**Kick-off memo: outdoor combination padlock**

Our customers lock sheds, gates, boats and lockers, and many of them no longer want to carry or share a key. We need a light-duty combination padlock for them. We plan 100,000 a year, at a factory cost of no more than €4 each.

**Code.** Four digits, chosen by the owner. The owner must be able to change them with an ordinary household tool. Nobody who lacks the present code may change it, and it must not change by accident.

**Fit.** The lock must go through hasp eyes of 9 mm. Inside the closed shackle we need at least 20 mm of width and 18 mm of height, measured over anything that stands up from the body. When open, one end must swing clear so that the hasp slips off.

**Size.** Closed, it may be at most 55 mm wide, 30 mm thick and 100 mm high over everything, and weigh at most 250 g.

**Strength.** Closed, it must hold a pull of 3,000 N on the shackle. With a wrong code set, whatever the user works to open it must stand a push of 150 N.

**Secrecy.** With any one digit wrong, that control may give by no more than 0.5 mm, and it must feel the same at every digit.

**Handling.** With the right code, opening must take no more than 25 N, so that one thumb is enough.

**Surroundings.** It lives outdoors in rain and sea air. It must still open after 200 hours of neutral salt spray to ISO 9227. The body must not scratch paint or gelcoat when it swings against them.

Processes, suppliers and layout are open. Please come back with a design that covers each of these points, and say plainly where it falls short.

---

**What the hasp and the thief ask for**

A 9 mm eye takes an 8 mm bar. Two loads matter: 3,000 N on the closed shackle, and 150 N from a thumb on a wrong code. The second can land on a single digit when the other three are right, so each digit's blocking parts must carry all of it.

**Keeping the pull away from the code**

The simplest lock lets the shackle's own leg run through the dials and opens by a pull. Then the code parts carry 3,000 N instead of 150 N, and anyone can load the dials through the shackle and feel for the right digits. I separate the two. A button lifts a spindle through the dials, and a cam on top of the spindle frees bolts that hold the shackle.

One bolt would do, but two share a central pull at 1,500 N each. Each bolt bears on 2.7 mm of its bore: 1,500 / (2.7 × 5.6) = 99 MPa on average, where a single bolt would give 198. The legs also push the bolts inward. With 50° flanks and no friction that is 1,500 × tan 50° = 1.8 kN each, and the two thrusts cancel across the cam. A single bolt would push the cam sideways.

**Four wheels beside the long leg**

The wheels lie one above the other, so the button works along their axis and moves all four blocking parts at once. A row of wheels across the body would need a side button or a linkage.

The long leg then limits the wheels; the short one ends above them. The long leg's face is 11.3 mm from the wheels' axis, so a 21.8 mm wheel clears it by 0.4 mm. Wheels 4 mm wide at a pitch of 6.6 mm leave bars just over 2 mm thick between them for the index marks.

**Fins, ribs and a new code**

Inside each wheel is a sleeve with one fin, which lies between two of the wheel's ten teeth. Above each fin the body has a rib with one keyway. With four fins under the keyway, the spindle rises. With one fin elsewhere, the rib stops it.

A plain rib would let a thief press the button and feel for the keyway's edge. So the rib has a false gate, 0.3 mm deep, at each of the other nine digits, and a pressed fin is trapped at all ten. The price is travel: a wrong digit stops the button after 0.7 mm.

To change the code, the sleeves must leave the wheels. A shackle that is turned and pressed down could do this, but that can happen by accident. I use a screw in the roof as a stop. With the screw in, the spindle rises 3.1 mm and the fins still overlap the teeth by 1.3 mm. With it out, the spindle rises 4.9 mm and the fins clear the wheels by 0.5 mm. The fins can only rise through the keyways, so the present code is needed first.

**The cam's timetable**

The cam's land, 11 mm across, stands between the bolts, with a 45° ramp and an 8 mm neck below it. The bolts start to move after 1.2 mm of lift, which is 0.5 mm beyond the stop at a wrong digit. They leave the legs' notches at 2.4 mm and are right back at 2.7 mm.

The return spring has 0.6 mm wire and a rate of about 1.37 N/mm, and is 17 mm long when free. Fitted at 12.1 mm it gives 1.37 × 4.9 = 6.7 N, and at the opening stop 1.37 × 8.0 = 11 N. It also drives the bolts out through the ramp, so they need no springs of their own.

The thrust of 1.8 kN meets the cam on a bolt tail only 1.6 mm across, and the land covers just 1.2 mm of that, or 1.6 mm². This means at least 1,800 / 1.6 = 1,100 MPa, and more at the peak, because the tail is flat and the land is round. Cam and bolts are therefore hardened 420 stainless steel, but the peak must still be worked out. A hardened anvil in the cam's cup meets the screw's tip, and takes the blow if someone drives a punch through the screw's hole.

**A shackle that rises by itself**

A spring under the long leg lifts the shackle 18 mm, until the leg's foot meets a 2 mm cross pin. The short leg then stands 2 mm above the jacket, and a groove in the long leg lets the shackle swing all round. The notches' slanted flanks push the bolts back on the way up.

**A cheap body with fussy insides**

A body milled from brass would stand a chisel better, but the ribs and gates would all have to be cut inside it, lock by lock. The €4 aim decides for two zinc die castings, parted through the wheels' axis, where every seat, keyway and gate is cast. This asks for 0.5 to 1° of draft and for gates that run out to the parting. Thick places are cored, which also saves mass. Six studs cast on the front half are riveted over behind the rear half, so there are no body screws to buy or to undo. Both halves are painted.

Wheels and sleeves are zinc castings too. With cast ticks alone, the owner would have to count every digit from zero, so numerals 2.8 mm high are pressed 0.3 mm deep into the wheels' rims before these are nickel plated. The sleeves' feet are faced to length, because four of them stack with only 0.25 mm of end float. Bolts, anvil and spindle are cold headed; the spindle is 304 stainless, left soft so that its end can be riveted into the cam. The cam is metal injection moulded. One stamped leaf of 0.3 mm spring steel carries the detent fingers of all four wheels.

**A soft jacket in two pieces**

The jacket has to close over the top and the bottom of the body, so one piece could not go on. A TPE cover comes from below and a TPE cap from above, both about 1.4 mm thick and both held by snap beads. The button is moulded PA6.

The recode screw (ISO 7045, M2.5 × 12) and the stop pin (ISO 8752, 2 × 8) are bought as standard parts.

**Putting it together**

1. Thread sleeves and wheels on the spindle, rivet the cam on, press the button on, and drop in the anvil and the return spring.
2. Lay this set in the rear half and fit the screw, which holds it there.
3. Grease, lay in the bolts, close the front half, add the detent leaf and rivet the studs.
4. Drop in the shackle spring. Thread the cap on the shackle, hold the button and push the shackle home.
5. Press in the stop pin, push the cover on and snap the cap down over its lip.

**Against the brief**

- **Four-digit code, changed by its owner:** met in part. It takes a screwdriver and works only from the present code, but the wheels of an open lock stand at that code, so anyone who finds it open can read or change it. To let the owner scramble an open lock, the long leg would have to let its bolt out, and closing would then take the code too: does the buyer want that? The bolt enters 1.3 mm and the leg's drilled foot has a wall of only 1 mm there, so the foot and its spring would have to be laid out anew.
- **Hasp:** met. The bar is 8 mm for the 9 mm eye, with 22.6 mm between the legs (20 needed) and 20.5 mm of height over the screw's head (18 needed).
- **Swings clear:** met, by 2 mm, or by an estimated 1.5 mm when the shackle leans.
- **Size and mass:** met, at 46.6 × 26.1 × 85.8 mm and 210 g, where 55 × 30 × 100 mm and 250 g are allowed.
- **3,000 N pull:** to be tested. The bolts tilt, and a pull off the middle loads one of them more, so the zinc at the bores' edges sees more than the average of 99 MPa.
- **150 N push:** to be tested. The rib over a gate is only 1.1 mm thick; I estimate 150 MPa there.
- **Give of 0.5 mm:** missed, at 0.7 mm. Fins that are trapped at every digit take that room: 0.4 mm of free rise and 0.3 mm of gate. Both must shrink, by taller fins, less end float and shallower gates, until they make at most 0.5 mm with all tolerances against them. It must then be checked that the gates still trap the fins and that the fins clear the wheels when recoding.
- **Same feel at every digit:** missed in part. So that the die draws, one wall of eight gates on each wheel is slanted, and four of these walls feel clearly softer. It does not mark the true digit, but a practised hand might narrow a wheel to two digits. The gates must move from the casting to a stamped plate with ten equal slots under each rib. The plates' seats thin the ribs all round, so both must be worked out for the push of 150 N, and the plates add four parts.
- **25 N to open:** the spring takes 11 N and I estimate up to 5 N of friction; to be tested.
- **Salt spray:** to be tested. Nothing is sealed; the lock relies on its materials, grease and drains.
- **No scratches:** to be tested. The wheels lie 0.4 mm behind the jacket's front, and their play can use up most of that.
- **€4:** not costed. The cast halves, riveted studs, shared detent leaf and standard screw and pin serve it.

Two more weak spots remain. With all tolerances against it, I estimate that the fins' overlap falls to 0.3 mm and their clearance when recoding to 0.24 mm. The two strokes and the height of the teeth must be worked out again together with the new fins. And a riveted zinc body can be broken with a hammer or chisel: is that enough for the buyer's light-duty lock?

**A button that gives too much away**

The model that follows still has the short fins and the cast gates. It can't be released until both are changed, the buyer has answered about the open lock and the chisel, the sums still owed are done, the tests listed above are passed and the cost is known.

design.py (build123d, millimetres) builds the pieces and their assembly, and ends with product, the parts list, where each made piece names the folder of its shop programs. Its other words: bodies: what moves as one, the first standing still; joins: how the copies of a body hold; joints: a tree, each at 0 in the pose drawn; after: joints that move first; holds_by: the pair that keeps a setting, or hand, or load; flexible: thin and springy; stops: copies that meet at the end of a range; couples: gears, screws, belts and cables; followers: pushed along until they touch; springs: their two ends; order: each copy with the way it comes from, and how far; show: about six seconds of the product at work; stands: false if it is held, hung or bolted down; set: formed after fitting; comes_out: pulls right out; along: threaded on before the wire is fixed; yearly: how many are made in a year; spec: the ratings, loads, sizes and flows of such a product; aside: pushed off its place meanwhile.

FILE: design.py
"""Four-wheel push-button combination padlock. The wheels face -x; the shackle's long leg stands at +y.

Each wheel turns a finned sleeve. With all fins under the body's keyway, the button lifts the spindle until its
cam frees two bolts, and the shackle springs up. Without the top screw the spindle rises further, the fins leave
the wheels, and a new code can be dialled.
"""

from math import asin, cos, radians, sin, tan

from build123d import *


# Jacket: cap and cover
TOP, SEAM, BOTTOM = 56, 46.6, 4.6
END_R, EDGE_R, FRONT_R, FRONT_FLANK = 7.9, 1.5, 20, 14  # a flank is the slant of the straight sides, in degrees
BACK_R, BACK_FLANK = 18, 27
WALL, CAP_STEP, SEAM_GAP, SUNK = 1.4, 0.2, 0.1, 0.4
WINDOW_W, WINDOW_LOW, WINDOW_HIGH, SILL, TONGUE_W = 19, 8.2, 35.8, 1.3, 16.4
PANEL = [(11, 23.3), (20.5, 14.2), (25, 14.2), (25, 45.6), (20.5, 45.6), (11, 36.8)]  # y, z
BADGE_W, CAP_BADGE, COVER_BADGE = 9.4, 52.1, 7.2  # short sides of the two sunk trapezia: width and heights
BOSS_D, BOSS_TIP_D, BOSS_LOW = 20.4, 19, 2.8
LEG_HOLE, BAND_W, BAND_DEEP, LINTEL = 9, 8.4, 0.2, 0.6  # the cap's holes, the band sunk between them, and the bevel over the window
BEAD_H, BEAD_SLOPE, BEAD_RELEASE, BEAD_GROOVE, CAP_BEAD, COVER_BEAD = 2, 25, 45, 0.6, 51.6, 44  # snap beads
LIP_H, TONGUE_X, DOVETAIL = 2, -10, 25  # the cap's skirt holds the cover's lip, and the cover holds the tongue's edges
DRAFT, CAST_DRAFT = 0.5, 1  # degrees

# Shackle
BAR, LEG, CROWN = 8, 15.3, 85.8
STAMP_W, STAMP_DEEP, STAMP_ARC = 3, 0.6, 40
SHORT_END, LONG_END, TIP, LIFT, OVERTRAVEL, FOOT_D, FOOT_DEEP, FOOT_POINT = 40, 17.5, 0.6, 18, 0.4, 6, 9.7, 1.1
NOTCH_R, FLANK, ENGAGE, GROOVE_D, GROOVE_W = 2, 50, 1.3, 6, 2.2  # flanks of 50 degrees push the bolts back even when dry
PIN_D, PIN_L, PIN_WALL, PIN_Z = 2, 8, 0.4, 47.8  # ISO 8752 spring pin, above the bolts

# Wheels and sleeves
WHEELS, DIGITS, PITCH, WHEEL_W, FIRST_WHEEL = 4, 10, 6.6, 4, 10.5
RIM_R, FLUTE_W, FLUTE_FLANK, FLUTE_R, BEVEL = 10.9, 3, 35, 1.2, 0.4  # a flute's width is taken where its flanks meet the rim
NUMERAL_W, NUMERAL_H, NUMERAL_DEEP, STROKE, INDEX_W, INDEX_X = 1.8, 2.8, 0.3, 0.4, 1.2, -9.4
NUMERALS = ["abcdef", "bc", "abdeg", "abcdg", "bcfg", "acdfg", "acdefg", "abc", "abcdefg", "abcdfg"]  # strokes, clockwise from the top; g is the middle one
SHIELD_R, SHIELD_H, SHIELD_ROOM, TEETH_H, TOOTH_TIP, TOOTH_ROOT = 8, 0.4, 0.2, 1.4, 0.6, 1.6
SLEEVE_D, FIN_L, FIN_W, LEAD, FIN_LEAD = 8, 6.2, 1.6, 0.25, 0.15  # FIN_L runs to the centre of the fin's round end
KEYWAY_W, MOUTH_W, GATE_DEEP, SIDE_ROOM = 2.1, 3.2, 0.3, 0.5
END_FLOAT, FIN_SUNK = 0.25, 0.2  # over four sleeves, each faced to PITCH within 0.02; a fin ends under its sleeve's top

# Spindle, cam, bolts, button and screw
OPEN_STROKE, RECODE_STROKE = 3.1, 4.9  # the bolts are right back at 2.7 and the fins leave the wheels at 4.4
SHANK_D, SHANK_END, THRUST_H, TENON_D, RIVET_H, EASE = 5, 1.8, 2, 3.4, 0.7, 0.3
SPIGOT_D = 4.5  # drawn plain; its knurl stands 4.8 across and grips the button
CUP_D, LAND_H, RAMP, LEG_ROOM = 6, 1.2, 45, 0.3  # drawn back, each bolt clears its leg by LEG_ROOM
ANVIL_D, ANVIL_L, FLANGE_D, FLANGE_H, RIVET_SUNK = 3.4, 3.2, 5.7, 1.2, 0.2
BOLT_D, NOSE_D, TAIL_D, COLLAR_D, COLLAR_L = 5.6, 2.5, 1.6, 6.2, 2.7  # the flat nose bridges the swivel groove
BUTTON_D, DOME_H, GRIPS, GRIP_STEP, GRIP_DEEP = 17, 2, 4, 6, 0.3
BUTTON_H, HUB_D = 3.5, 7.8
SCREW_D, SCREW_PITCH, SCREW_L, SCREW_SEAT, HEAD_D, HEAD_H = 2.5, 0.45, 12, 55.2, 5, 2.1  # ISO 7045

# Body and coil springs
FIT, PLAY, ROOM = 0.1, 0.15, 0.3  # gaps: sliding, loose and clear
ROOF, SPRING_SEAT, FLOOR_X, SKIN, OPENING_W, DRAIN_D = 50.2, 10.7, 4.4, 1.6, 16.8, 2
FRONT_POCKETS, REAR_POCKETS, POCKET_Z = [(1.6, 7), (9.6, 12)], [(1.6, 11.6)], (36.1, 53.7)
LOW_STUD, BOLT_STUDS = (15, 8.4, 2.6), [(8.4, 50.6, 3.5), (-8.4, 50.6, 3.5), (8.4, 38.8, 3)]  # y, z and diameter
LEAF_STUD_Y, LEAF_STUD_D, STUD_SPREAD, STUD_HEAD_H = -17.5, 2.4, 1.5, 1.3
PILOT_ROOM, STUD_ROOM = 0.15, 0.4  # a hole is so much wider than its stud: where it locates, and elsewhere
PAINT = 0.02  # thickness of the halves' coat
RETURN_SPRING_D, RETURN_WIRE, SHACKLE_SPRING_D, SHACKLE_WIRE = 5.4, 0.6, 5.7, 0.6

# Detent leaf
LEAF_T, LEAF_R, LEAF_SEAT, LEAF_END, RISER, FORK, FORK_R = 0.3, 1.2, 3, -19.5, 65, 1.3, 1.2
FINGER_W, FINGER_L, VEE_W, VEE_FLANK, FINGER_WINDOW = 3.2, 9, 3.8, 40, (-9, -0.6)
PRELOAD = 7  # free, each finger is bent so many degrees further in at its knee, so that it presses in a flute

STEP = 360 / DIGITS
WHEEL_Z = [FIRST_WHEEL + i * PITCH for i in range(WHEELS)]
FIN_H = WHEEL_W + SHIELD_H
CEILING = FIN_H + SHIELD_ROOM
FLUTE_APEX = (RIM_R**2 - FLUTE_W**2 / 4) ** 0.5 - FLUTE_W / 2 * tan(radians(FLUTE_FLANK))
SLEEVE_Z = [z + FIN_H for z in WHEEL_Z]
THRUST_Z, SHOULDER = SLEEVE_Z[0] - PITCH, SLEEVE_Z[-1] + END_FLOAT
HUB_H = THRUST_Z - THRUST_H
CAM_TOP = ROOF - RECODE_STROKE
CUP_FLOOR = SCREW_SEAT - SCREW_L - OPEN_STROKE - ANVIL_L
RIVET_TOP, RETURN_SEAT = CUP_FLOOR - RIVET_SUNK, CUP_FLOOR + FLANGE_H
BOLT_THROW = ENGAGE + LEG_ROOM
LAND_R = SLEEVE_D / 2 + BOLT_THROW - FIT
RAMP_LOW = CAM_TOP - LAND_H - (BOLT_THROW - FIT) / tan(radians(RAMP))
BOLT_Y, BOLT_Z = LAND_R + FIT, CAM_TOP - TAIL_D / 2
BOLT_L = LEG - BAR / 2 + ENGAGE - BOLT_Y
NOTCH_Y = BOLT_Y + BOLT_L + FIT + NOSE_D / 2 / tan(radians(FLANK)) - NOTCH_R / sin(radians(FLANK))
BEND_Z = CROWN - BAR / 2 - LEG
GROOVE_Z = PIN_Z - PIN_D / 2 - LIFT
FLAT_TOP = PIN_Z + PIN_D / 2 + OVERTRAVEL + ROOM
PIN_Y = LEG + GROOVE_D / 2 + PLAY + PIN_D / 2
LEAF_LOW = FIRST_WHEEL + (WHEEL_W - FINGER_W) / 2
LEAF_H = (WHEELS - 1) * PITCH + FINGER_W
LEAF_STUDS = [(LEAF_STUD_Y, z + (WHEEL_W + PITCH) / 2, LEAF_STUD_D) for z in WHEEL_Z[::2]]
STUDS = [(Location((0, y, z), (0, 90, 0)), d / 2, seat)
         for studs, seat in (([LOW_STUD, *BOLT_STUDS], FLOOR_X), (LEAF_STUDS, LEAF_SEAT + LEAF_T)) for y, z, d in studs]
FAR = 16  # outside the lock, along x
BASE = (Align.CENTER, Align.CENTER, Align.MIN)


def prism(inset, z0, z1, taper=0):
    """The jacket's plan, set in by inset, from z0 to z1; it narrows toward z1 by taper."""
    a, b, r = radians(FRONT_FLANK), radians(BACK_FLANK), END_R - inset
    front, back = ((r + LEG * sin(flank)) / cos(flank) for flank in (a, b))
    y = (front + back) / (tan(a) + tan(b))
    with BuildPart() as solid:
        with BuildSketch() as plan:
            Polygon((-front, 0), (y * tan(a) - front, -y), (back, 0), (y * tan(a) - front, y), align=None)
            fillet(plan.vertices().filter_by(lambda v: abs(v.Y) > LEG), r)
            fillet(plan.vertices().sort_by(Axis.X)[0], FRONT_R - inset)
            fillet(plan.vertices().sort_by(Axis.X)[-1], BACK_R - inset)
        extrude(amount=abs(z1 - z0), taper=taper)
    return Location((0, 0, z0), (0 if z1 > z0 else 180, 0, 0)) * solid.part


def block(x0, x1, y0, y1, z0, z1, corner=0.5, draft=CAST_DRAFT):
    """A block with draft and round corners; it narrows from x0 to x1."""
    with BuildPart() as solid:
        with BuildSketch():
            Rectangle(z1 - z0, abs(y1 - y0))
        extrude(amount=abs(x1 - x0), taper=draft)
        fillet(solid.edges().group_by(Axis.Z)[1], corner)
    return Location((x0, (y0 + y1) / 2, (z0 + z1) / 2), (0, 90 if x1 > x0 else -90, 0)) * solid.part


def turned(*profile):
    """A round solid about z, from its (radius, z) corners."""
    with BuildPart() as solid:
        with BuildSketch(Plane.XZ):
            Polygon((0, profile[0][1]), *profile, (0, profile[-1][1]), align=None)
        revolve(axis=Axis.Z)
    return solid.part


def sunk(corners, floor, both=False):
    """What a panel with these (y, z) corners takes off the jacket's front, or both faces, down to the solid floor."""
    with BuildPart() as panel:
        with BuildSketch(Plane.YZ):
            Polygon(*corners, align=None)
        extrude(amount=FAR, dir=(-1, 0, 0), both=both)
        add(floor, mode=Mode.SUBTRACT)
    return panel.part


def badge(z, edge):
    """Corners of a trapezium that widens at 45 degrees from z to the jacket's edge."""
    wide = BADGE_W / 2 + abs(edge - z)
    return [(-BADGE_W / 2, z), (BADGE_W / 2, z), (wide, edge), (-wide, edge)]


def bead(catch, lead):
    """A snap bead round the inside of the jacket. Its face at catch slopes enough to strip off the core."""
    with BuildPart() as ring:
        add(prism(WALL - SUNK, lead, catch))
        add(prism(WALL - PLAY, lead, catch, BEAD_SLOPE), mode=Mode.SUBTRACT)
        add(prism(WALL - PLAY, catch, lead, BEAD_RELEASE), mode=Mode.SUBTRACT)
    return ring.part


def tongue(gap=0):
    """The room of the cap's tongue, a dovetail that widens inward."""
    outer, inner = (TONGUE_W / 2 + gap + (x - TONGUE_X) * tan(radians(DOVETAIL)) for x in (-FAR, 0))
    with BuildPart() as room:
        with BuildSketch(Plane.XY.offset(SEAM + LIP_H + FIT)):
            Polygon((-FAR, -outer), (0, -inner), (0, inner), (-FAR, outer), align=None)
        extrude(amount=WINDOW_HIGH - SEAM - LIP_H - FIT, taper=DRAFT)
    return room.part


def cap_outside():
    with BuildPart() as cap:
        add(prism(-CAP_STEP, WINDOW_HIGH, TOP, DRAFT))
        fillet(cap.edges().group_by(Axis.Z)[-1], EDGE_R)
        add(sunk(badge(CAP_BADGE, TOP), prism(SUNK - CAP_STEP, WINDOW_HIGH, CROWN, DRAFT)), mode=Mode.SUBTRACT)
        with Locations((0, 0, TOP)):  # band between the legs
            Box(BAND_W, 2 * LEG, 2 * BAND_DEEP, mode=Mode.SUBTRACT)
    return cap.part


def make_cap():
    with BuildPart() as cap:
        add(cap_outside())
        add(prism(WALL - FIT, WINDOW_HIGH, TOP - WALL, DRAFT), mode=Mode.SUBTRACT)
        with BuildPart(mode=Mode.SUBTRACT):  # below the seam only the tongue stays; the skirt is rebated for the cover's lip
            Box(2 * FAR, 4 * FAR, SEAM, align=BASE)
            add(prism(WALL / 2, SEAM, SEAM + LIP_H + FIT))
            add(tongue(), mode=Mode.SUBTRACT)
        lintel = (WINDOW_HIGH + LINTEL + FIT, WINDOW_HIGH)
        add(prism(-WALL, *lintel) - prism(-CAP_STEP - FIT, *lintel, 45), mode=Mode.SUBTRACT)
        add(bead(CAP_BEAD, CAP_BEAD - BEAD_H))
        with Locations((0, LEG, TOP), (0, -LEG, TOP)):
            Hole(LEG_HOLE / 2, 2 * WALL)
        with Locations((0, 0, TOP)):  # hugs the screw's head and boss, and keeps the rain out of the cam
            Hole((HEAD_D - FIT) / 2, 2 * WALL)
    return cap.part


def cover_room():
    """The inside of the cover, with the bore for the button and the gap for the cap's tongue."""
    with BuildPart() as room:
        add(prism(WALL, SEAM, BOTTOM + WALL, DRAFT))
        add(prism(WALL, SEAM, SEAM + LIP_H + FIT))
        add(bead(COVER_BEAD, COVER_BEAD + BEAD_H), mode=Mode.SUBTRACT)
        add(tongue(SEAM_GAP))
        add(turned((BUTTON_D / 2 + ROOM, BOSS_LOW), (BUTTON_D / 2 + ROOM + FIT, BOTTOM + 2 * WALL)))
    return room.part


def make_cover():
    with BuildPart() as cover:
        add(prism(0, BOTTOM, SEAM - SEAM_GAP))
        fillet(cover.edges().group_by(Axis.Z)[0], EDGE_R)
        floor = prism(SUNK, 0, TOP)
        for way in (1, -1):  # grip panels round both ends
            add(sunk([(way * y, z) for y, z in PANEL], floor, both=True), mode=Mode.SUBTRACT)
        add(sunk(badge(COVER_BADGE, BOTTOM), floor), mode=Mode.SUBTRACT)
        add(turned((BOSS_TIP_D / 2, BOSS_LOW), (BOSS_D / 2, BOTTOM), (BOSS_D / 2, BOTTOM + WALL / 2)))
        add(prism(WALL / 2, SEAM - SEAM_GAP, SEAM + LIP_H))  # lip under the cap's skirt
        add(cover_room(), mode=Mode.SUBTRACT)
        with BuildPart(mode=Mode.SUBTRACT):  # window with its sloping sill
            with BuildSketch(Plane.YZ):
                with Locations((0, WINDOW_LOW)):
                    Rectangle(WINDOW_W, WINDOW_HIGH - WINDOW_LOW, align=(Align.CENTER, Align.MIN))
            extrude(amount=-FAR)
            add(prism(-PLAY, WINDOW_LOW, WINDOW_LOW + SILL, 45), mode=Mode.SUBTRACT)
    return cover.part


def notch_path(way):
    """The (y, z) corners that a notch's root radius follows; it leaves the bolt free with the shackle pushed right home."""
    y, z = NOTCH_Y - NOTCH_R * cos(radians(FLANK)), NOTCH_R * sin(radians(FLANK))
    return [(way * y, BOLT_Z - z), (way * NOTCH_Y, BOLT_Z), (way * NOTCH_Y, BOLT_Z + OVERTRAVEL), (way * y, BOLT_Z + OVERTRAVEL + z)]


def make_shackle():
    with BuildPart() as shackle:
        with BuildLine(Plane.YZ):
            Line((LEG, LONG_END), (LEG, BEND_Z))
            bend = CenterArc((0, BEND_Z), LEG, 0, 180)
            Line(bend @ 1, (-LEG, SHORT_END))
        with BuildSketch(Plane.XY.offset(LONG_END)):
            with Locations((0, LEG)):
                Circle(BAR / 2)
        sweep()
        chamfer([face.edge() for face in shackle.faces().filter_by(GeomType.PLANE)], TIP)
        with BuildSketch(Plane.YZ.offset(STAMP_DEEP - BAR / 2)):  # sunk flat on the crown
            SlotArc(Edge.make_circle(LEG, Plane((0, BEND_Z)), 90 - STAMP_ARC / 2, 90 + STAMP_ARC / 2), STAMP_W)
        extrude(amount=-BAR, mode=Mode.SUBTRACT)
        with BuildSketch(Plane.YZ):
            for way in (1, -1):  # notches for the bolts
                Polygon(*notch_path(way)[::way], align=None)
            offset(amount=NOTCH_R)
            with Locations((LEG + GROOVE_D / 2, GROOVE_Z)):  # flat that passes the stop pin
                Rectangle(BAR, FLAT_TOP - GROOVE_Z, align=Align.MIN)
        extrude(amount=BAR, both=True, mode=Mode.SUBTRACT)
        with BuildSketch(Plane.XY.offset(GROOVE_Z)):  # groove in which the open shackle swivels
            with Locations((0, LEG)):
                Circle(BAR)
                Circle(GROOVE_D / 2, mode=Mode.SUBTRACT)
        extrude(amount=GROOVE_W, mode=Mode.SUBTRACT)
        with Locations((0, LEG, LONG_END)):  # the spring stands in the drilled foot
            add(turned((FOOT_D / 2, 0), (FOOT_D / 2, FOOT_DEEP), (FIT, FOOT_DEEP + FOOT_POINT)), mode=Mode.SUBTRACT)
    return shackle.part


def leaf_path():
    """The corners of the leaf's middle line: end of the spine, root, knee, shoulder, nose and tip. The nose lies in a rear flute."""
    apex = FLUTE_APEX + (LEAF_R + LEAF_T) / cos(radians(FLUTE_FLANK)) - (LEAF_R + LEAF_T / 2) / cos(radians(VEE_FLANK))
    vee = [Vector(apex + abs(y) * tan(radians(VEE_FLANK)), y).rotate(Axis.Z, -STEP / 2) for y in (-VEE_W / 2, 0, VEE_W / 2)]
    knee, x = vee[0] - Vector(0, FINGER_L).rotate(Axis.Z, -BACK_FLANK), LEAF_SEAT + LEAF_T / 2
    return [Vector(x, LEAF_END), Vector(x, knee.Y - (knee.X - x) / tan(radians(RISER))), knee, *vee]


def leaf_recess():
    """The leaf lies in the back of the rear half: a seat for its spine and a slot for each finger."""
    knee = leaf_path()[2]
    with BuildPart() as recess:
        for z in WHEEL_Z:
            add(block(FAR, 0, knee.Y, FINGER_WINDOW[1], z - FIT, z + WHEEL_W + FIT))
        with Locations(Location(knee, -BACK_FLANK) * Location((-LEAF_T / 2 - ROOM, 0))):
            Box(FAR, 2 * FAR, TOP, align=(Align.MAX, Align.CENTER, Align.MIN), mode=Mode.SUBTRACT)
        add(block(FAR, LEAF_SEAT, -2 * FAR, knee.Y + 2 * ROOM, LEAF_LOW - 3 * ROOM, LEAF_LOW + LEAF_H + 3 * ROOM))
    return recess.part


def body_outside(side):
    """The front (-1) or rear (1) half before it is hollowed."""
    low, high = BOTTOM + WALL, TOP - WALL
    with BuildPart() as half:
        add(prism(WALL, SEAM, high, DRAFT))
        add(prism(WALL, SEAM, low, DRAFT))
        add(block(0, side * FAR, -2 * FAR, 2 * FAR, low, high), mode=Mode.INTERSECT)
        for z in (CAP_BEAD - BEAD_H, COVER_BEAD):  # grooves for the snap beads
            add(prism(0, z, z + BEAD_H) - prism(WALL + BEAD_GROOVE, z, z + BEAD_H), mode=Mode.SUBTRACT)
        with BuildPart(mode=Mode.SUBTRACT):  # pockets that keep the walls even; the rear ones take the stud heads
            for way in (1, -1):
                for y0, y1 in REAR_POCKETS if side > 0 else FRONT_POCKETS:
                    add(block(side * FAR, side * FLOOR_X, way * y0, way * y1, *POCKET_Z))
            Cylinder(LAND_R + SKIN, TOP, align=BASE, mode=Mode.SUBTRACT)
        if side > 0:
            y, z, d = LOW_STUD
            add(block(FAR, FLOOR_X, y - d, 2 * y, 0, z + d), mode=Mode.SUBTRACT)
            add(leaf_recess(), mode=Mode.SUBTRACT)
        else:  # index ticks on the bars between the wheels
            add(block(-FAR, INDEX_X, -INDEX_W / 2, INDEX_W / 2, WHEEL_Z[0] + WHEEL_W / 2, WHEEL_Z[-1] + WHEEL_W / 2, 0.2), mode=Mode.SUBTRACT)
    return half.part


def gates(angle):
    """Plan, bottom and top of the gates at this angle either side of x. In each a fin swings and rises as in all the others."""
    a, tip = radians(angle), FIN_W / 2 - FIN_H * tan(radians(DRAFT))
    swing = asin((MOUTH_W / 2 - tip) / FIN_L)
    with BuildSketch() as plan:
        for way in (1, -1):
            SlotCenterToCenter(2 * FIN_L, MOUTH_W, rotation=way * angle)
        if angle < 90:  # so that the die draws, one wall runs straight to the parting, from where it stops the fin's tip
            wall = FIN_L * sin(a + swing) + tip
            Rectangle(2 * FIN_L * cos(a), 2 * wall)
            Rectangle(2 * FAR, 2 * wall, mode=Mode.INTERSECT)
    return plan, 0, CEILING + GATE_DEEP + (FIN_L * cos(a) + tip) * tan(radians(DRAFT))  # the draft is made up at the fin's tip


def wheel_pocket(side, beside_leg):
    """The room of a wheel at z = 0. Its ceiling blocks the fin, and has a false gate at every digit."""
    with BuildSketch() as rim:
        Circle(RIM_R + SIDE_ROOM)
        if side < 0:
            Trapezoid(OPENING_W, FAR, 90 - CAST_DRAFT, rotation=90, align=(Align.CENTER, Align.MIN))
        if beside_leg:  # no wall fits between this wheel and the long leg
            Rectangle(BAR / 2, LEG, align=(Align.CENTER, Align.MIN))
    with BuildSketch() as shield:
        Circle(SHIELD_R + SIDE_ROOM)
    rooms = [(rim, -ROOM, WHEEL_W + ROOM), (shield, -SHIELD_H - SHIELD_ROOM, CEILING), *(gates(k * STEP / 2) for k in (1, 3, 5))]
    with BuildPart() as pocket:
        for plan, bottom, top in rooms:  # less draft inside the shields keeps the ribs thick where the fins bear
            with BuildPart():
                extrude(plan.sketch, amount=PITCH, both=True)
                add(block(0, side * FAR, -FAR, FAR, bottom, top, draft=CAST_DRAFT if plan is rim else DRAFT), mode=Mode.INTERSECT)
        with BuildSketch(Plane.XY.offset(CEILING + GATE_DEEP - FIT / 2)):  # above its gate, the keyway's mouth leads the fin in
            with Locations((0, -FIN_L / 2)):
                SlotCenterToCenter(FIN_L, MOUTH_W, rotation=90)
        extrude(amount=(MOUTH_W - KEYWAY_W) / 2 + FIT, taper=45)
    return pocket.part

def body_half(side):
    """A half with the seats that both halves share."""
    neck, cam, leg, bolt, collar = SLEEVE_D / 2 + PLAY, LAND_R + ROOM, BAR / 2 + PLAY, BOLT_D / 2 + PLAY, COLLAR_D / 2 + PLAY
    button, spring, rib = BUTTON_D / 2 + ROOM, SHACKLE_SPRING_D / 2 + PLAY, SLEEVE_D / 2 + SIDE_ROOM
    recess, step = BUTTON_H + RECODE_STROKE + ROOM, BOLT_Y + COLLAR_L + PLAY
    long_seat, short_seat = LONG_END - OVERTRAVEL, SHORT_END - OVERTRAVEL - ROOM
    cone = [(r, RAMP_LOW + (r - SLEEVE_D / 2) / tan(radians(RAMP))) for r in (neck, cam)]
    with BuildPart() as half:
        add(body_outside(side))
        with BuildPart(mode=Mode.SUBTRACT):
            # the spindle is guided at both ends, the ribs between stand clear of the sleeves, and the cam rests on a cone
            add(turned((button, 0), (button, recess), (neck, recess + FIT), (neck, FIRST_WHEEL), (rib, FIRST_WHEEL),
                       (rib, SHOULDER + SIDE_ROOM), (neck, SHOULDER + 2 * SIDE_ROOM), *cone, (cam, ROOF)))
            with BuildSketch(Plane.XY.offset(FIRST_WHEEL)):  # the one keyway for the fins
                with Locations((0, -FIN_L / 2)):
                    SlotCenterToCenter(FIN_L, KEYWAY_W, rotation=90)
            extrude(amount=SHOULDER + RECODE_STROKE + ROOM - FIRST_WHEEL)
            with Locations((0, LEG)):  # the foot's chamfer meets a cone
                add(turned((spring, SPRING_SEAT), (spring, long_seat + spring - BAR / 2 + TIP), (leg, long_seat + TIP + PLAY), (leg, TOP)))
            with Locations((0, -LEG)):
                add(turned((leg - TIP, short_seat), (leg, short_seat + TIP), (leg, TOP)))
            with Locations((0, -LEG, short_seat)):
                Cylinder(DRAIN_D / 2, 2 * SKIN + 1)
            for way in (1, -1):
                with Locations((0, way * (LEG - spring), SPRING_SEAT + DRAIN_D / 3)):  # both legs' bores drain toward the window
                    Cylinder(DRAIN_D / 2, spring, rotation=(90, 0, 0))
                with Locations(Location((0, 0, BOLT_Z), (-90 * way, 0, 0))):  # a step catches the bolt's collar when the leg is out
                    add(turned((collar, 0), (collar, step), (bolt, step), (bolt, LEG)))
            with Locations(Location((0, PIN_Y, PIN_Z), (0, 90 * side, 0))):  # ISO 8752 takes a hole of 2.0 to 2.1
                seat = PIN_D / 2 + (PAINT if side < 0 else 0)  # the front seat is cast wider by its paint; the rear one is masked
                add(turned((seat + 0.04, 0), (seat - 0.04, PIN_L)))
        for z in WHEEL_Z:
            add(Location((0, 0, z)) * wheel_pocket(side, z + WHEEL_W > LONG_END), mode=Mode.SUBTRACT)
    return half.part


def make_front_half(riveted=True):
    with BuildPart() as half:
        add(body_half(-1))
        Cylinder(HEAD_D / 2 + FIT, TOP, align=BASE, mode=Mode.SUBTRACT)  # seat for the screw's boss
        with BuildPart(mode=Mode.SUBTRACT):  # cored out under the short leg, round the studs' feet
            add(block(0, -FLOOR_X, -RIM_R - SKIN, LEAF_STUD_Y, SPRING_SEAT, SHORT_END - OVERTRAVEL - ROOM - SKIN))
            for place, r, _ in STUDS[-len(LEAF_STUDS):]:
                add(place * turned((2 * r, -FLOOR_X), (2 * r - PLAY, 0)), mode=Mode.SUBTRACT)
        for place, r, seat in STUDS:  # studs, riveted over behind the rear half and the leaf
            head = [(STUD_SPREAD * r, seat), (STUD_SPREAD * r, seat + STUD_HEAD_H)]
            tail = [(r - FIT / 2, seat + STUD_HEAD_H * STUD_SPREAD**2)]
            add(place * turned((r + FIT, -1), (r, seat), *(head if riveted else tail)))
    return half.part


def make_rear_half(tapped=True):
    """."""
    with BuildPart() as half:
        add(body_half(1))
        add(turned((HEAD_D / 2, ROOF), (HEAD_D / 2, SCREW_SEAT)))  # the screw's boss
        if tapped:
            Cylinder(SCREW_D / 2, TOP, align=BASE, mode=Mode.SUBTRACT)
        low, pilot = STUDS[:2]  # an upright slot and one close hole set the halves to each other; the other holes stand clear
        for stud in STUDS:
            place, r, seat = stud
            with BuildSketch(Plane(place).offset(seat)):
                if stud is low:
                    SlotOverall(2 * r + STUD_ROOM, 2 * r + PILOT_ROOM)
                else:
                    Circle(r + (PILOT_ROOM if stud is pilot else STUD_ROOM) / 2)
            extrude(amount=-seat, taper=-CAST_DRAFT, mode=Mode.SUBTRACT)
        for z in WHEEL_Z:  # the fingers reach the wheels through windows
            add(block(0, FAR, *FINGER_WINDOW, z - FIT, z + WHEEL_W + FIT), mode=Mode.SUBTRACT)
    return half.part


def make_wheel():
    rim, lean = RIM_R - BEVEL, WHEEL_W * tan(radians(DRAFT))
    bore, room = SLEEVE_D / 2 + FIT, FIN_L + FIN_W / 2 + ROOM
    with BuildPart() as wheel:
        # the shields below and on top run in recesses of the body and keep a feeler from the fin
        add(turned((SHIELD_R, -SHIELD_H), (SHIELD_R + FIT, 0), (rim, 0), (RIM_R, BEVEL),
                   (RIM_R - lean, WHEEL_W - BEVEL), (rim, WHEEL_W), (SHIELD_R + FIT, WHEEL_W), (SHIELD_R, FIN_H)))
        with BuildSketch(Plane.XY.offset(WHEEL_W)) as flutes:  # flutes between the digits, for the thumb and the detent
            with PolarLocations(FLUTE_APEX, DIGITS, STEP / 2):
                Polygon((0, 0), *((2 * tan(radians(FLUTE_FLANK)), y) for y in (-2, 2)), align=None)
            fillet(flutes.vertices().filter_by(lambda v: Vector(v).length < rim), FLUTE_R)
        extrude(amount=-WHEEL_W, taper=DRAFT, mode=Mode.SUBTRACT)
        w, h = (NUMERAL_W - STROKE) / 2, (NUMERAL_H - STROKE) / 2
        strokes = {"a": (0, h), "b": (w, h / 2), "c": (w, -h / 2), "d": (0, -h), "e": (-w, -h / 2), "f": (-w, h / 2), "g": (0, 0)}
        for digit, names in enumerate(NUMERALS):  # numerals sunk in the rim between the flutes, with the zero in front
            out = Vector(-1, 0).rotate(Axis.Z, digit * STEP)
            right = Vector(0, -1).rotate(Axis.Z, digit * STEP)
            with BuildSketch(Plane(origin=out * (RIM_R - NUMERAL_DEEP) + Vector(0, 0, WHEEL_W / 2), x_dir=right, z_dir=out)):
                for name in names:
                    with Locations(strokes[name]):
                        if name in "adg":
                            Rectangle(NUMERAL_W, STROKE)
                        else:
                            Rectangle(STROKE, h + STROKE)
            extrude(amount=2 * NUMERAL_DEEP, mode=Mode.SUBTRACT)
        with BuildSketch():  # ten teeth run on the sleeve and take its fin between them
            Circle(room)
            with PolarLocations(0, DIGITS):
                Polygon((bore - FIT, -TOOTH_TIP / 2), (room, -TOOTH_ROOT / 2), (room, TOOTH_ROOT / 2), (bore - FIT, TOOTH_TIP / 2), align=None, mode=Mode.SUBTRACT)
            Circle(bore)
        extrude(amount=FIN_H, mode=Mode.SUBTRACT)
        add(turned((room + FIT, -SHIELD_H), (room, FIN_H - TEETH_H)), mode=Mode.SUBTRACT)  # room for the fin from below
    return wheel.part


def make_sleeve():
    """Its top lies at z = 0."""
    r, end, bore = SLEEVE_D / 2, (SLEEVE_D - FIT) / 2, SHANK_D / 2 + FIT
    with BuildPart() as sleeve:
        with BuildSketch(Plane.XY.offset(FIN_LEAD - FIN_H)):  # the fin
            with Locations((FIN_L / 2, 0)):
                SlotCenterToCenter(FIN_L, FIN_W)
        extrude(amount=FIN_H - FIN_SUNK - 2 * FIN_LEAD, taper=DRAFT)
        extrude(sleeve.faces().sort_by(Axis.Z)[-1], amount=FIN_LEAD, taper=45)  # leads the fin up into the keyway
        extrude(sleeve.faces().sort_by(Axis.Z)[0], amount=FIN_LEAD, taper=45)  # and down into the wheel
        add(turned((end - LEAD, -PITCH), (end, LEAD - PITCH), (r, FIN_LEAD - FIN_H), (end, -LEAD), (end - LEAD, 0)))
        add(turned((bore + FIT + EASE, -PITCH), (bore + FIT, EASE - PITCH), (bore, 0)), mode=Mode.SUBTRACT)
    return sleeve.part


def spindle_profile():
    """Spigot for the button, solid collar under the sleeves, and shank."""
    spigot, shank, collar = SPIGOT_D / 2, SHANK_D / 2, SLEEVE_D / 2
    return [(spigot - EASE, SHANK_END), (spigot, SHANK_END + EASE), (spigot, HUB_H), (collar - EASE, HUB_H), (collar, HUB_H + EASE),
            (collar, THRUST_Z - EASE), (collar - EASE, THRUST_Z), (shank + EASE, THRUST_Z), (shank, THRUST_Z + EASE), (shank, SHOULDER)]


def make_spindle(riveted=True):
    """Its tenon is riveted into the cam, below the cup's floor and clear of the anvil."""
    r = TENON_D / 2
    head = [(r, RIVET_TOP - RIVET_H), (r + RIVET_H, RIVET_TOP)]
    tail = [(r, RIVET_TOP + RIVET_H**2 * (r + RIVET_H / 3) / r**2)]
    return turned(*spindle_profile(), (r, SHOULDER), *(head if riveted else tail))


def make_cam():
    """Neck, ramp and land for the bolts, round a cup for the anvil and the return spring."""
    neck, cup, bore, lean = SLEEVE_D / 2, CUP_D / 2, TENON_D / 2, FIT * 0.7
    with BuildPart() as cam:
        add(turned((neck - lean - LEAD, SHOULDER), (neck - lean, SHOULDER + LEAD), (neck, RAMP_LOW), (LAND_R, CAM_TOP - LAND_H), (LAND_R, CAM_TOP)))
        add(turned((bore + EASE, SHOULDER), (bore + FIT / 2, SHOULDER + LEAD), (bore + FIT / 2, RIVET_TOP - RIVET_H + FIT / 2), (bore + RIVET_H, RIVET_TOP),
                   (bore + RIVET_H, CUP_FLOOR), (FLANGE_D / 2, CUP_FLOOR), (cup - lean, CUP_FLOOR + FIT), (cup, CAM_TOP)), mode=Mode.SUBTRACT)
    return cam.part


def anvil_profile():
    """A flange that stands on the cup's floor and bridges the rivet, and a stem that meets the recode screw."""
    flange, stem = FLANGE_D / 2, ANVIL_D / 2
    return [(flange, 0), (flange, FLANGE_H), (stem + PLAY, FLANGE_H), (stem, FLANGE_H + PLAY), (stem, ANVIL_L)]


def make_anvil():
    """Hardened: a punch in the screw's hole bears through it on the cam and the body, and not on the rivet."""
    return turned(*anvil_profile())


def bolt_profile():
    """A tail for the cam's ramp at z = 0, a collar, and a conical nose for the leg's notch."""
    r, collar, tail, nose = BOLT_D / 2, COLLAR_D / 2, TAIL_D / 2, NOSE_D / 2
    return [(tail, 0), (collar, (collar - tail) * tan(radians(RAMP))), (collar, COLLAR_L), (r, COLLAR_L),
            (r, BOLT_L - (r - nose) / tan(radians(FLANK))), (nose, BOLT_L)]


def make_bolt():
    return turned(*bolt_profile())


def make_button():
    r, hub, socket, lean = BUTTON_D / 2, HUB_D / 2, (SPIGOT_D - FIT) / 2, FIT / 2
    dome = (r**2 + DOME_H**2) / (2 * DOME_H)
    with BuildPart() as button:
        with BuildSketch(Plane.XZ) as section:
            with BuildLine():
                RadiusArc((0, 0), (r, DOME_H), -dome)
                Polyline((r, DOME_H), (r - lean, BUTTON_H), (r - WALL, BUTTON_H), (r - WALL - lean, DOME_H + 1), (hub, DOME_H),
                         (hub - lean, HUB_H), (socket, HUB_H), (socket, SHANK_END), (0, SHANK_END), (0, 0))  # rim and hub
            make_face()
            fillet(section.vertices().filter_by(lambda v: hub <= v.X < r - WALL and v.Y < BUTTON_H), 0.5)
            with Locations((0, dome)):  # grip grooves
                with PolarLocations(dome, GRIPS, GRIP_STEP - 90, GRIPS * GRIP_STEP):
                    RegularPolygon(GRIP_DEEP, 4, mode=Mode.SUBTRACT)
        revolve(axis=Axis.Z)
    return button.part


def make_detent_leaf():
    """Four fingers on a riveted spine, each with a V nose that drops into its wheel's flutes."""
    path = leaf_path()
    fork = path[1] + (path[2] - path[1]).normalized() * FORK
    with BuildPart() as leaf:
        with BuildSketch():
            with BuildLine():
                FilletPolyline(*path, radius=LEAF_R + LEAF_T / 2)
            trace(line_width=LEAF_T)
        extrude(amount=LEAF_H, dir=(0, 0, 1))
        with Locations(*[Location((fork.X, fork.Y, FINGER_W + i * PITCH), -RISER) for i in range(WHEELS - 1)]):
            Box(2 * FAR, FAR, PITCH - FINGER_W, align=(Align.CENTER, Align.MIN, Align.MIN), mode=Mode.SUBTRACT)
        roots = leaf.edges().filter_by(lambda e: (Vector(e.center().X, e.center().Y) - fork).length < LEAF_T / 4)
        fillet(roots, FORK_R)  # the fingers flex most where they leave the spine
        with Locations(*[Location((LEAF_SEAT, y, z - LEAF_LOW), (0, 90, 0)) for y, z, _ in LEAF_STUDS]):
            Hole(LEAF_STUD_D / 2 + FIT)
    return leaf.part


def coil(outer, wire, length):
    with BuildPart() as spring:
        Cylinder(outer / 2, length, align=BASE)
        Hole(outer / 2 - wire)
    return spring.part


def make_return_spring():
    return coil(RETURN_SPRING_D, RETURN_WIRE, ROOF - RETURN_SEAT)


def make_shackle_spring():
    return coil(SHACKLE_SPRING_D, SHACKLE_WIRE, LONG_END + FOOT_DEEP - SPRING_SEAT)


def make_recode_screw():
    with BuildPart() as screw:
        with BuildSketch(Plane.XZ):
            with BuildLine():
                side = Polyline((0, HEAD_H), (0, -SCREW_L), (SCREW_D / 2, -SCREW_L), (SCREW_D / 2, 0), (HEAD_D / 2, 0), (HEAD_D / 2, HEAD_H / 2))
                RadiusArc(side @ 1, (0, HEAD_H), -0.8 * HEAD_D)
            make_face()
        revolve(axis=Axis.Z)
        with BuildSketch(Plane.XY.offset(HEAD_H)):  # cross recess
            with PolarLocations(0, 2, angular_range=180):
                Rectangle(SCREW_D, SCREW_D / 4)
        extrude(amount=-HEAD_H / 2, mode=Mode.SUBTRACT)
    return screw.part


def make_stop_pin():
    """A slotted spring pin, as it sits in its hole."""
    with BuildPart() as pin:
        Cylinder(PIN_D / 2, PIN_L, align=BASE)
        chamfer(pin.edges().filter_by(GeomType.CIRCLE), PIN_D / 10)
        Hole(PIN_D / 2 - PIN_WALL)
        Box(PIN_WALL / 2, PIN_D, PIN_L, align=(Align.CENTER, Align.MIN, Align.MIN), mode=Mode.SUBTRACT)
    return pin.part


if __name__ == "__main__":
    wheel, sleeve, bolt = make_wheel(), make_sleeve(), make_bolt()
    dialled = [0, 0, 0, STEP]
    assembly = Compound(children=[
        Location() * make_rear_half(),  # Rear half-1
        Location() * make_front_half(),  # Front half-1
        Location() * make_cover(),  # Cover-1
        Location() * make_cap(),  # Cap-1
        Location() * make_shackle(),  # Shackle-1
        *[Location((0, 0, z), (0, 0, a)) * wheel for z, a in zip(WHEEL_Z, dialled)],  # Wheel
        *[Location((0, 0, z), (0, 0, -90)) * sleeve for z in SLEEVE_Z],  # Sleeve
        Location() * make_spindle(),  # Spindle-1
        Location() * make_cam(),  # Cam-1
        Location((0, 0, CUP_FLOOR)) * make_anvil(),  # Anvil-1
        Location() * make_button(),  # Button-1
        *[Location((0, way * BOLT_Y, BOLT_Z), (-90 * way, 0, 0)) * bolt for way in (1, -1)],  # Bolt
        Location((0, 0, LEAF_LOW)) * make_detent_leaf(),  # Detent leaf-1
        Location((0, 0, RETURN_SEAT)) * make_return_spring(),  # Return spring-1
        Location((0, LEG, SPRING_SEAT)) * make_shackle_spring(),  # Shackle spring-1
        Location((-PIN_L / 2, PIN_Y, PIN_Z), (0, 90, 0)) * make_stop_pin(),  # Stop pin-1
        Location((0, 0, SCREW_SEAT)) * make_recode_screw(),  # Recode screw-1
    ])

UP, DOWN, FRONT, BACK = [0, 0, 1], [0, 0, -1], [-1, 0, 0], [1, 0, 0]
NUMBERS = range(1, WHEELS + 1)
SLIDING = ["Spindle-1", "Cam-1", "Anvil-1", "Button-1"]
BUTTON_HELD = {copy: [0, 0, OPEN_STROKE] for copy in SLIDING + [f"Sleeve-{i}" for i in NUMBERS]}
SCRAMBLED = {f"wheel {i}": digits * STEP for i, digits in zip(NUMBERS, (2, -1, 3, -2))}
SCREW_OUT = 360 * round(SCREW_L / SCREW_PITCH)
BLUE, STAINLESS = "#2272b0 plastic", "stainless steel"

product = {
    "name": "Four-wheel push-button combination padlock",
    "yearly": 100000,
    "pieces": {
        "Rear half": {"folder": "rear_half", "material": "zinc", "finish": "black paint"},
        "Front half": {"folder": "front_half", "material": "zinc", "finish": "black paint", "set": True},
        "Cover": {"folder": "cover", "material": "TPE", "finish": BLUE},
        "Cap": {"folder": "cap", "material": "TPE", "finish": BLUE},
        "Shackle": {"folder": "shackle", "material": "stainless steel 420", "finish": "polished stainless steel"},
        "Wheel": {"folder": "wheel", "material": "zinc", "finish": "nickel"},
        "Sleeve": {"folder": "sleeve", "material": "zinc", "finish": "zinc"},
        "Spindle": {"folder": "spindle", "material": "stainless steel 304", "finish": STAINLESS, "set": True},
        "Cam": {"folder": "cam", "material": "stainless steel 420", "finish": STAINLESS},
        "Anvil": {"folder": "anvil", "material": "stainless steel 420", "finish": STAINLESS},
        "Button": {"folder": "button", "material": "PA6", "finish": "black plastic"},
        "Bolt": {"folder": "bolt", "material": "stainless steel 420", "finish": STAINLESS},
        "Detent leaf": {"folder": "detent_leaf", "material": "stainless spring steel 301", "finish": STAINLESS, "flexible": True},
        "Return spring": {"folder": "return_spring", "material": "stainless spring steel 301", "finish": STAINLESS},
        "Shackle spring": {"folder": "shackle_spring", "material": "stainless spring steel 301", "finish": STAINLESS},
        "Stop pin": {"bought": f"ISO 8752 slotted spring pin {PIN_D} x {PIN_L}", "material": "stainless spring steel 301", "finish": STAINLESS},
        "Recode screw": {"bought": f"ISO7045 M{SCREW_D}x{SCREW_L}", "finish": STAINLESS},
    },
    "bodies": {
        "body": ["Rear half-1"],
        "spindle": SLIDING,
        "shackle": ["Shackle-1"],
        "screw": ["Recode screw-1"],
        **{f"bolt {i}": [f"Bolt-{i}"] for i in (1, 2)},
        **{f"wheel {i}": [f"Wheel-{i}"] for i in NUMBERS},
        **{f"sleeve {i}": [f"Sleeve-{i}"] for i in NUMBERS},
    },
    "joins": [
        ["Front half-1", "Rear half-1", "stake"],
        ["Front half-1", "Detent leaf-1", "stake"],
        ["Spindle-1", "Cam-1", "stake"],
        *[["Stop pin-1", half, "press"] for half in ("Rear half-1", "Front half-1")],
        *[[jacket, half, "snap"] for jacket in ("Cover-1", "Cap-1") for half in ("Rear half-1", "Front half-1")],
        ["Button-1", "Spindle-1", "press"],
    ],
    "joints": [
        *[{"name": f"wheel {i}", "type": "hinge", "on": "body", "moves": f"wheel {i}", "at": [0, 0, z], "axis": UP,
           "holds_by": ["Detent leaf-1", f"Wheel-{i}"]} for i, z in zip(NUMBERS, WHEEL_Z)],
        {"name": "screw", "type": "screw", "on": "body", "moves": "screw", "at": [0, 0, SCREW_SEAT], "axis": UP,
         "pitch": SCREW_PITCH, "range": [0, SCREW_OUT], "comes_out": True},
        # it moves only at the right code; the screw stops it at OPEN_STROKE and must be out only for the rest
        {"name": "button", "type": "slide", "on": "body", "moves": "spindle", "at": [0, 0, 0], "axis": UP,
         "range": [0, RECODE_STROKE], "after": {"screw": SCREW_OUT}},
        *[{"name": f"sleeve {i}", "type": "hinge", "on": "spindle", "moves": f"sleeve {i}", "at": [0, 0, z], "axis": UP}
          for i, z in zip(NUMBERS, WHEEL_Z)],
        *[{"name": f"bolt {i}", "type": "slide", "on": "body", "moves": f"bolt {i}", "at": [0, way * BOLT_Y, BOLT_Z], "axis": [0, -way, 0],
           "range": [-PLAY, BOLT_THROW]} for i, way in ((1, 1), (2, -1))],
        # once the shackle is up, the button may be let go: the long leg's bolt holds the cam up
        {"name": "shackle", "type": "turn-slide", "on": "body", "moves": "shackle", "at": [0, LEG, TOP], "axis": UP,
         "range": [-OVERTRAVEL, LIFT], "after": {"button": OPEN_STROKE, "shackle.slide": LIFT}},
    ],
    # a fin in a slot, which it leaves at RECODE_STROKE
    "couples": [{"follows": f"sleeve {i}", "drive": f"wheel {i}", "ratio": 1, "between": [f"Sleeve-{i}", f"Wheel-{i}"]} for i in NUMBERS],
    # the bolts have no springs of their own: the return spring drives them out through the cam's ramp
    "followers": [{"joint": f"bolt {i}", "between": [f"Bolt-{i}", "Shackle-1"], "toward": -1} for i in (1, 2)],
    "stops": [
        {"joint": "button", "at": 0, "between": ["Cam-1", "Rear half-1"]},
        {"joint": "button", "at": RECODE_STROKE, "between": ["Cam-1", "Rear half-1"]},
        {"joint": "shackle.slide", "at": -OVERTRAVEL, "between": ["Shackle-1", "Rear half-1"]},
        {"joint": "shackle.slide", "at": LIFT, "between": ["Shackle-1", "Stop pin-1"]},
    ],
    "springs": [
        {"copy": "Return spring-1", "from": ["body", [0, 0, ROOF]], "to": ["spindle", [0, 0, RETURN_SEAT]]},
        {"copy": "Shackle spring-1", "from": ["body", [0, LEG, SPRING_SEAT]], "to": ["shackle", [0, LEG, LONG_END + FOOT_DEEP]]},
    ],

    "order": [
        {"group": "wheel set", "steps": [
            {"put": ["Spindle-1"]},
            *[{"put": [f"{piece}-{i}"], "from": UP, "travel": 35} for i in NUMBERS for piece in ("Sleeve", "Wheel")],
            {"put": ["Cam-1"], "from": UP, "travel": 10},
            {"put": ["Button-1"], "from": DOWN, "travel": 10},
            {"put": ["Anvil-1"], "from": UP, "travel": 15},
            {"put": ["Return spring-1"], "from": UP, "travel": 15},
        ]},
        {"put": ["Rear half-1"]},
        # the return spring is squeezed under the roof; the screw then holds it and the cam in the open half
        {"put": ["@wheel set"], "from": FRONT, "travel": 25},
        {"put": ["Recode screw-1"], "from": UP, "travel": 18},
        # bolts, cam, sleeves, flutes and the legs' bores are greased with a waterproof lock grease
        {"put": ["Bolt-1", "Bolt-2"], "from": FRONT, "travel": 20},
        {"put": ["Front half-1"], "from": FRONT, "travel": 25},
        {"put": ["Detent leaf-1"], "from": BACK, "travel": 15},
        {"put": ["Shackle spring-1"], "from": UP, "travel": 45},
        {"put": ["Shackle-1"], "from": UP, "travel": 40, "aside": {**BUTTON_HELD, "Bolt-1": [0, -BOLT_THROW, 0], "Bolt-2": [0, BOLT_THROW, 0]}},
        {"put": ["Stop pin-1"], "from": FRONT, "travel": 20},
        {"put": ["Cover-1"], "from": DOWN, "travel": 50},
        # the cap is threaded on the legs before the shackle goes in, and is snapped down last, over the cover's lip
        {"put": ["Cap-1"], "along": "Shackle-1"},
    ],

    "show": [
        {"move": SCRAMBLED, "seconds": 0.4},
        {"move": dict.fromkeys(SCRAMBLED, 0), "seconds": 1.2},
        {"move": {"button": OPEN_STROKE}, "seconds": 0.5},
        {"move": {"shackle.slide": LIFT}, "seconds": 0.4},
        {"move": {"shackle.turn": 180}, "seconds": 1.3},
        {"move": {"shackle.turn": 0}, "seconds": 1.1},
        {"move": {"shackle.slide": 0}, "seconds": 0.5},
        {"move": {"button": 0}, "seconds": 0.2},
        {"move": SCRAMBLED, "seconds": 0.6},
    ],
    "stands": False,
    "spec": {
        "size": [26, 47, 86],
        "grams": 210,
        "work": [{"drive": "shackle.slide", "by": "hand", "out": "bolt 1", "travel": ENGAGE}],
        "loads": [{"on": "Shackle-1", "newtons": 3000, "way": UP, "at": [0, 0, CROWN - BAR]}, {"joint": "button", "newtons": 150}],
    },
}
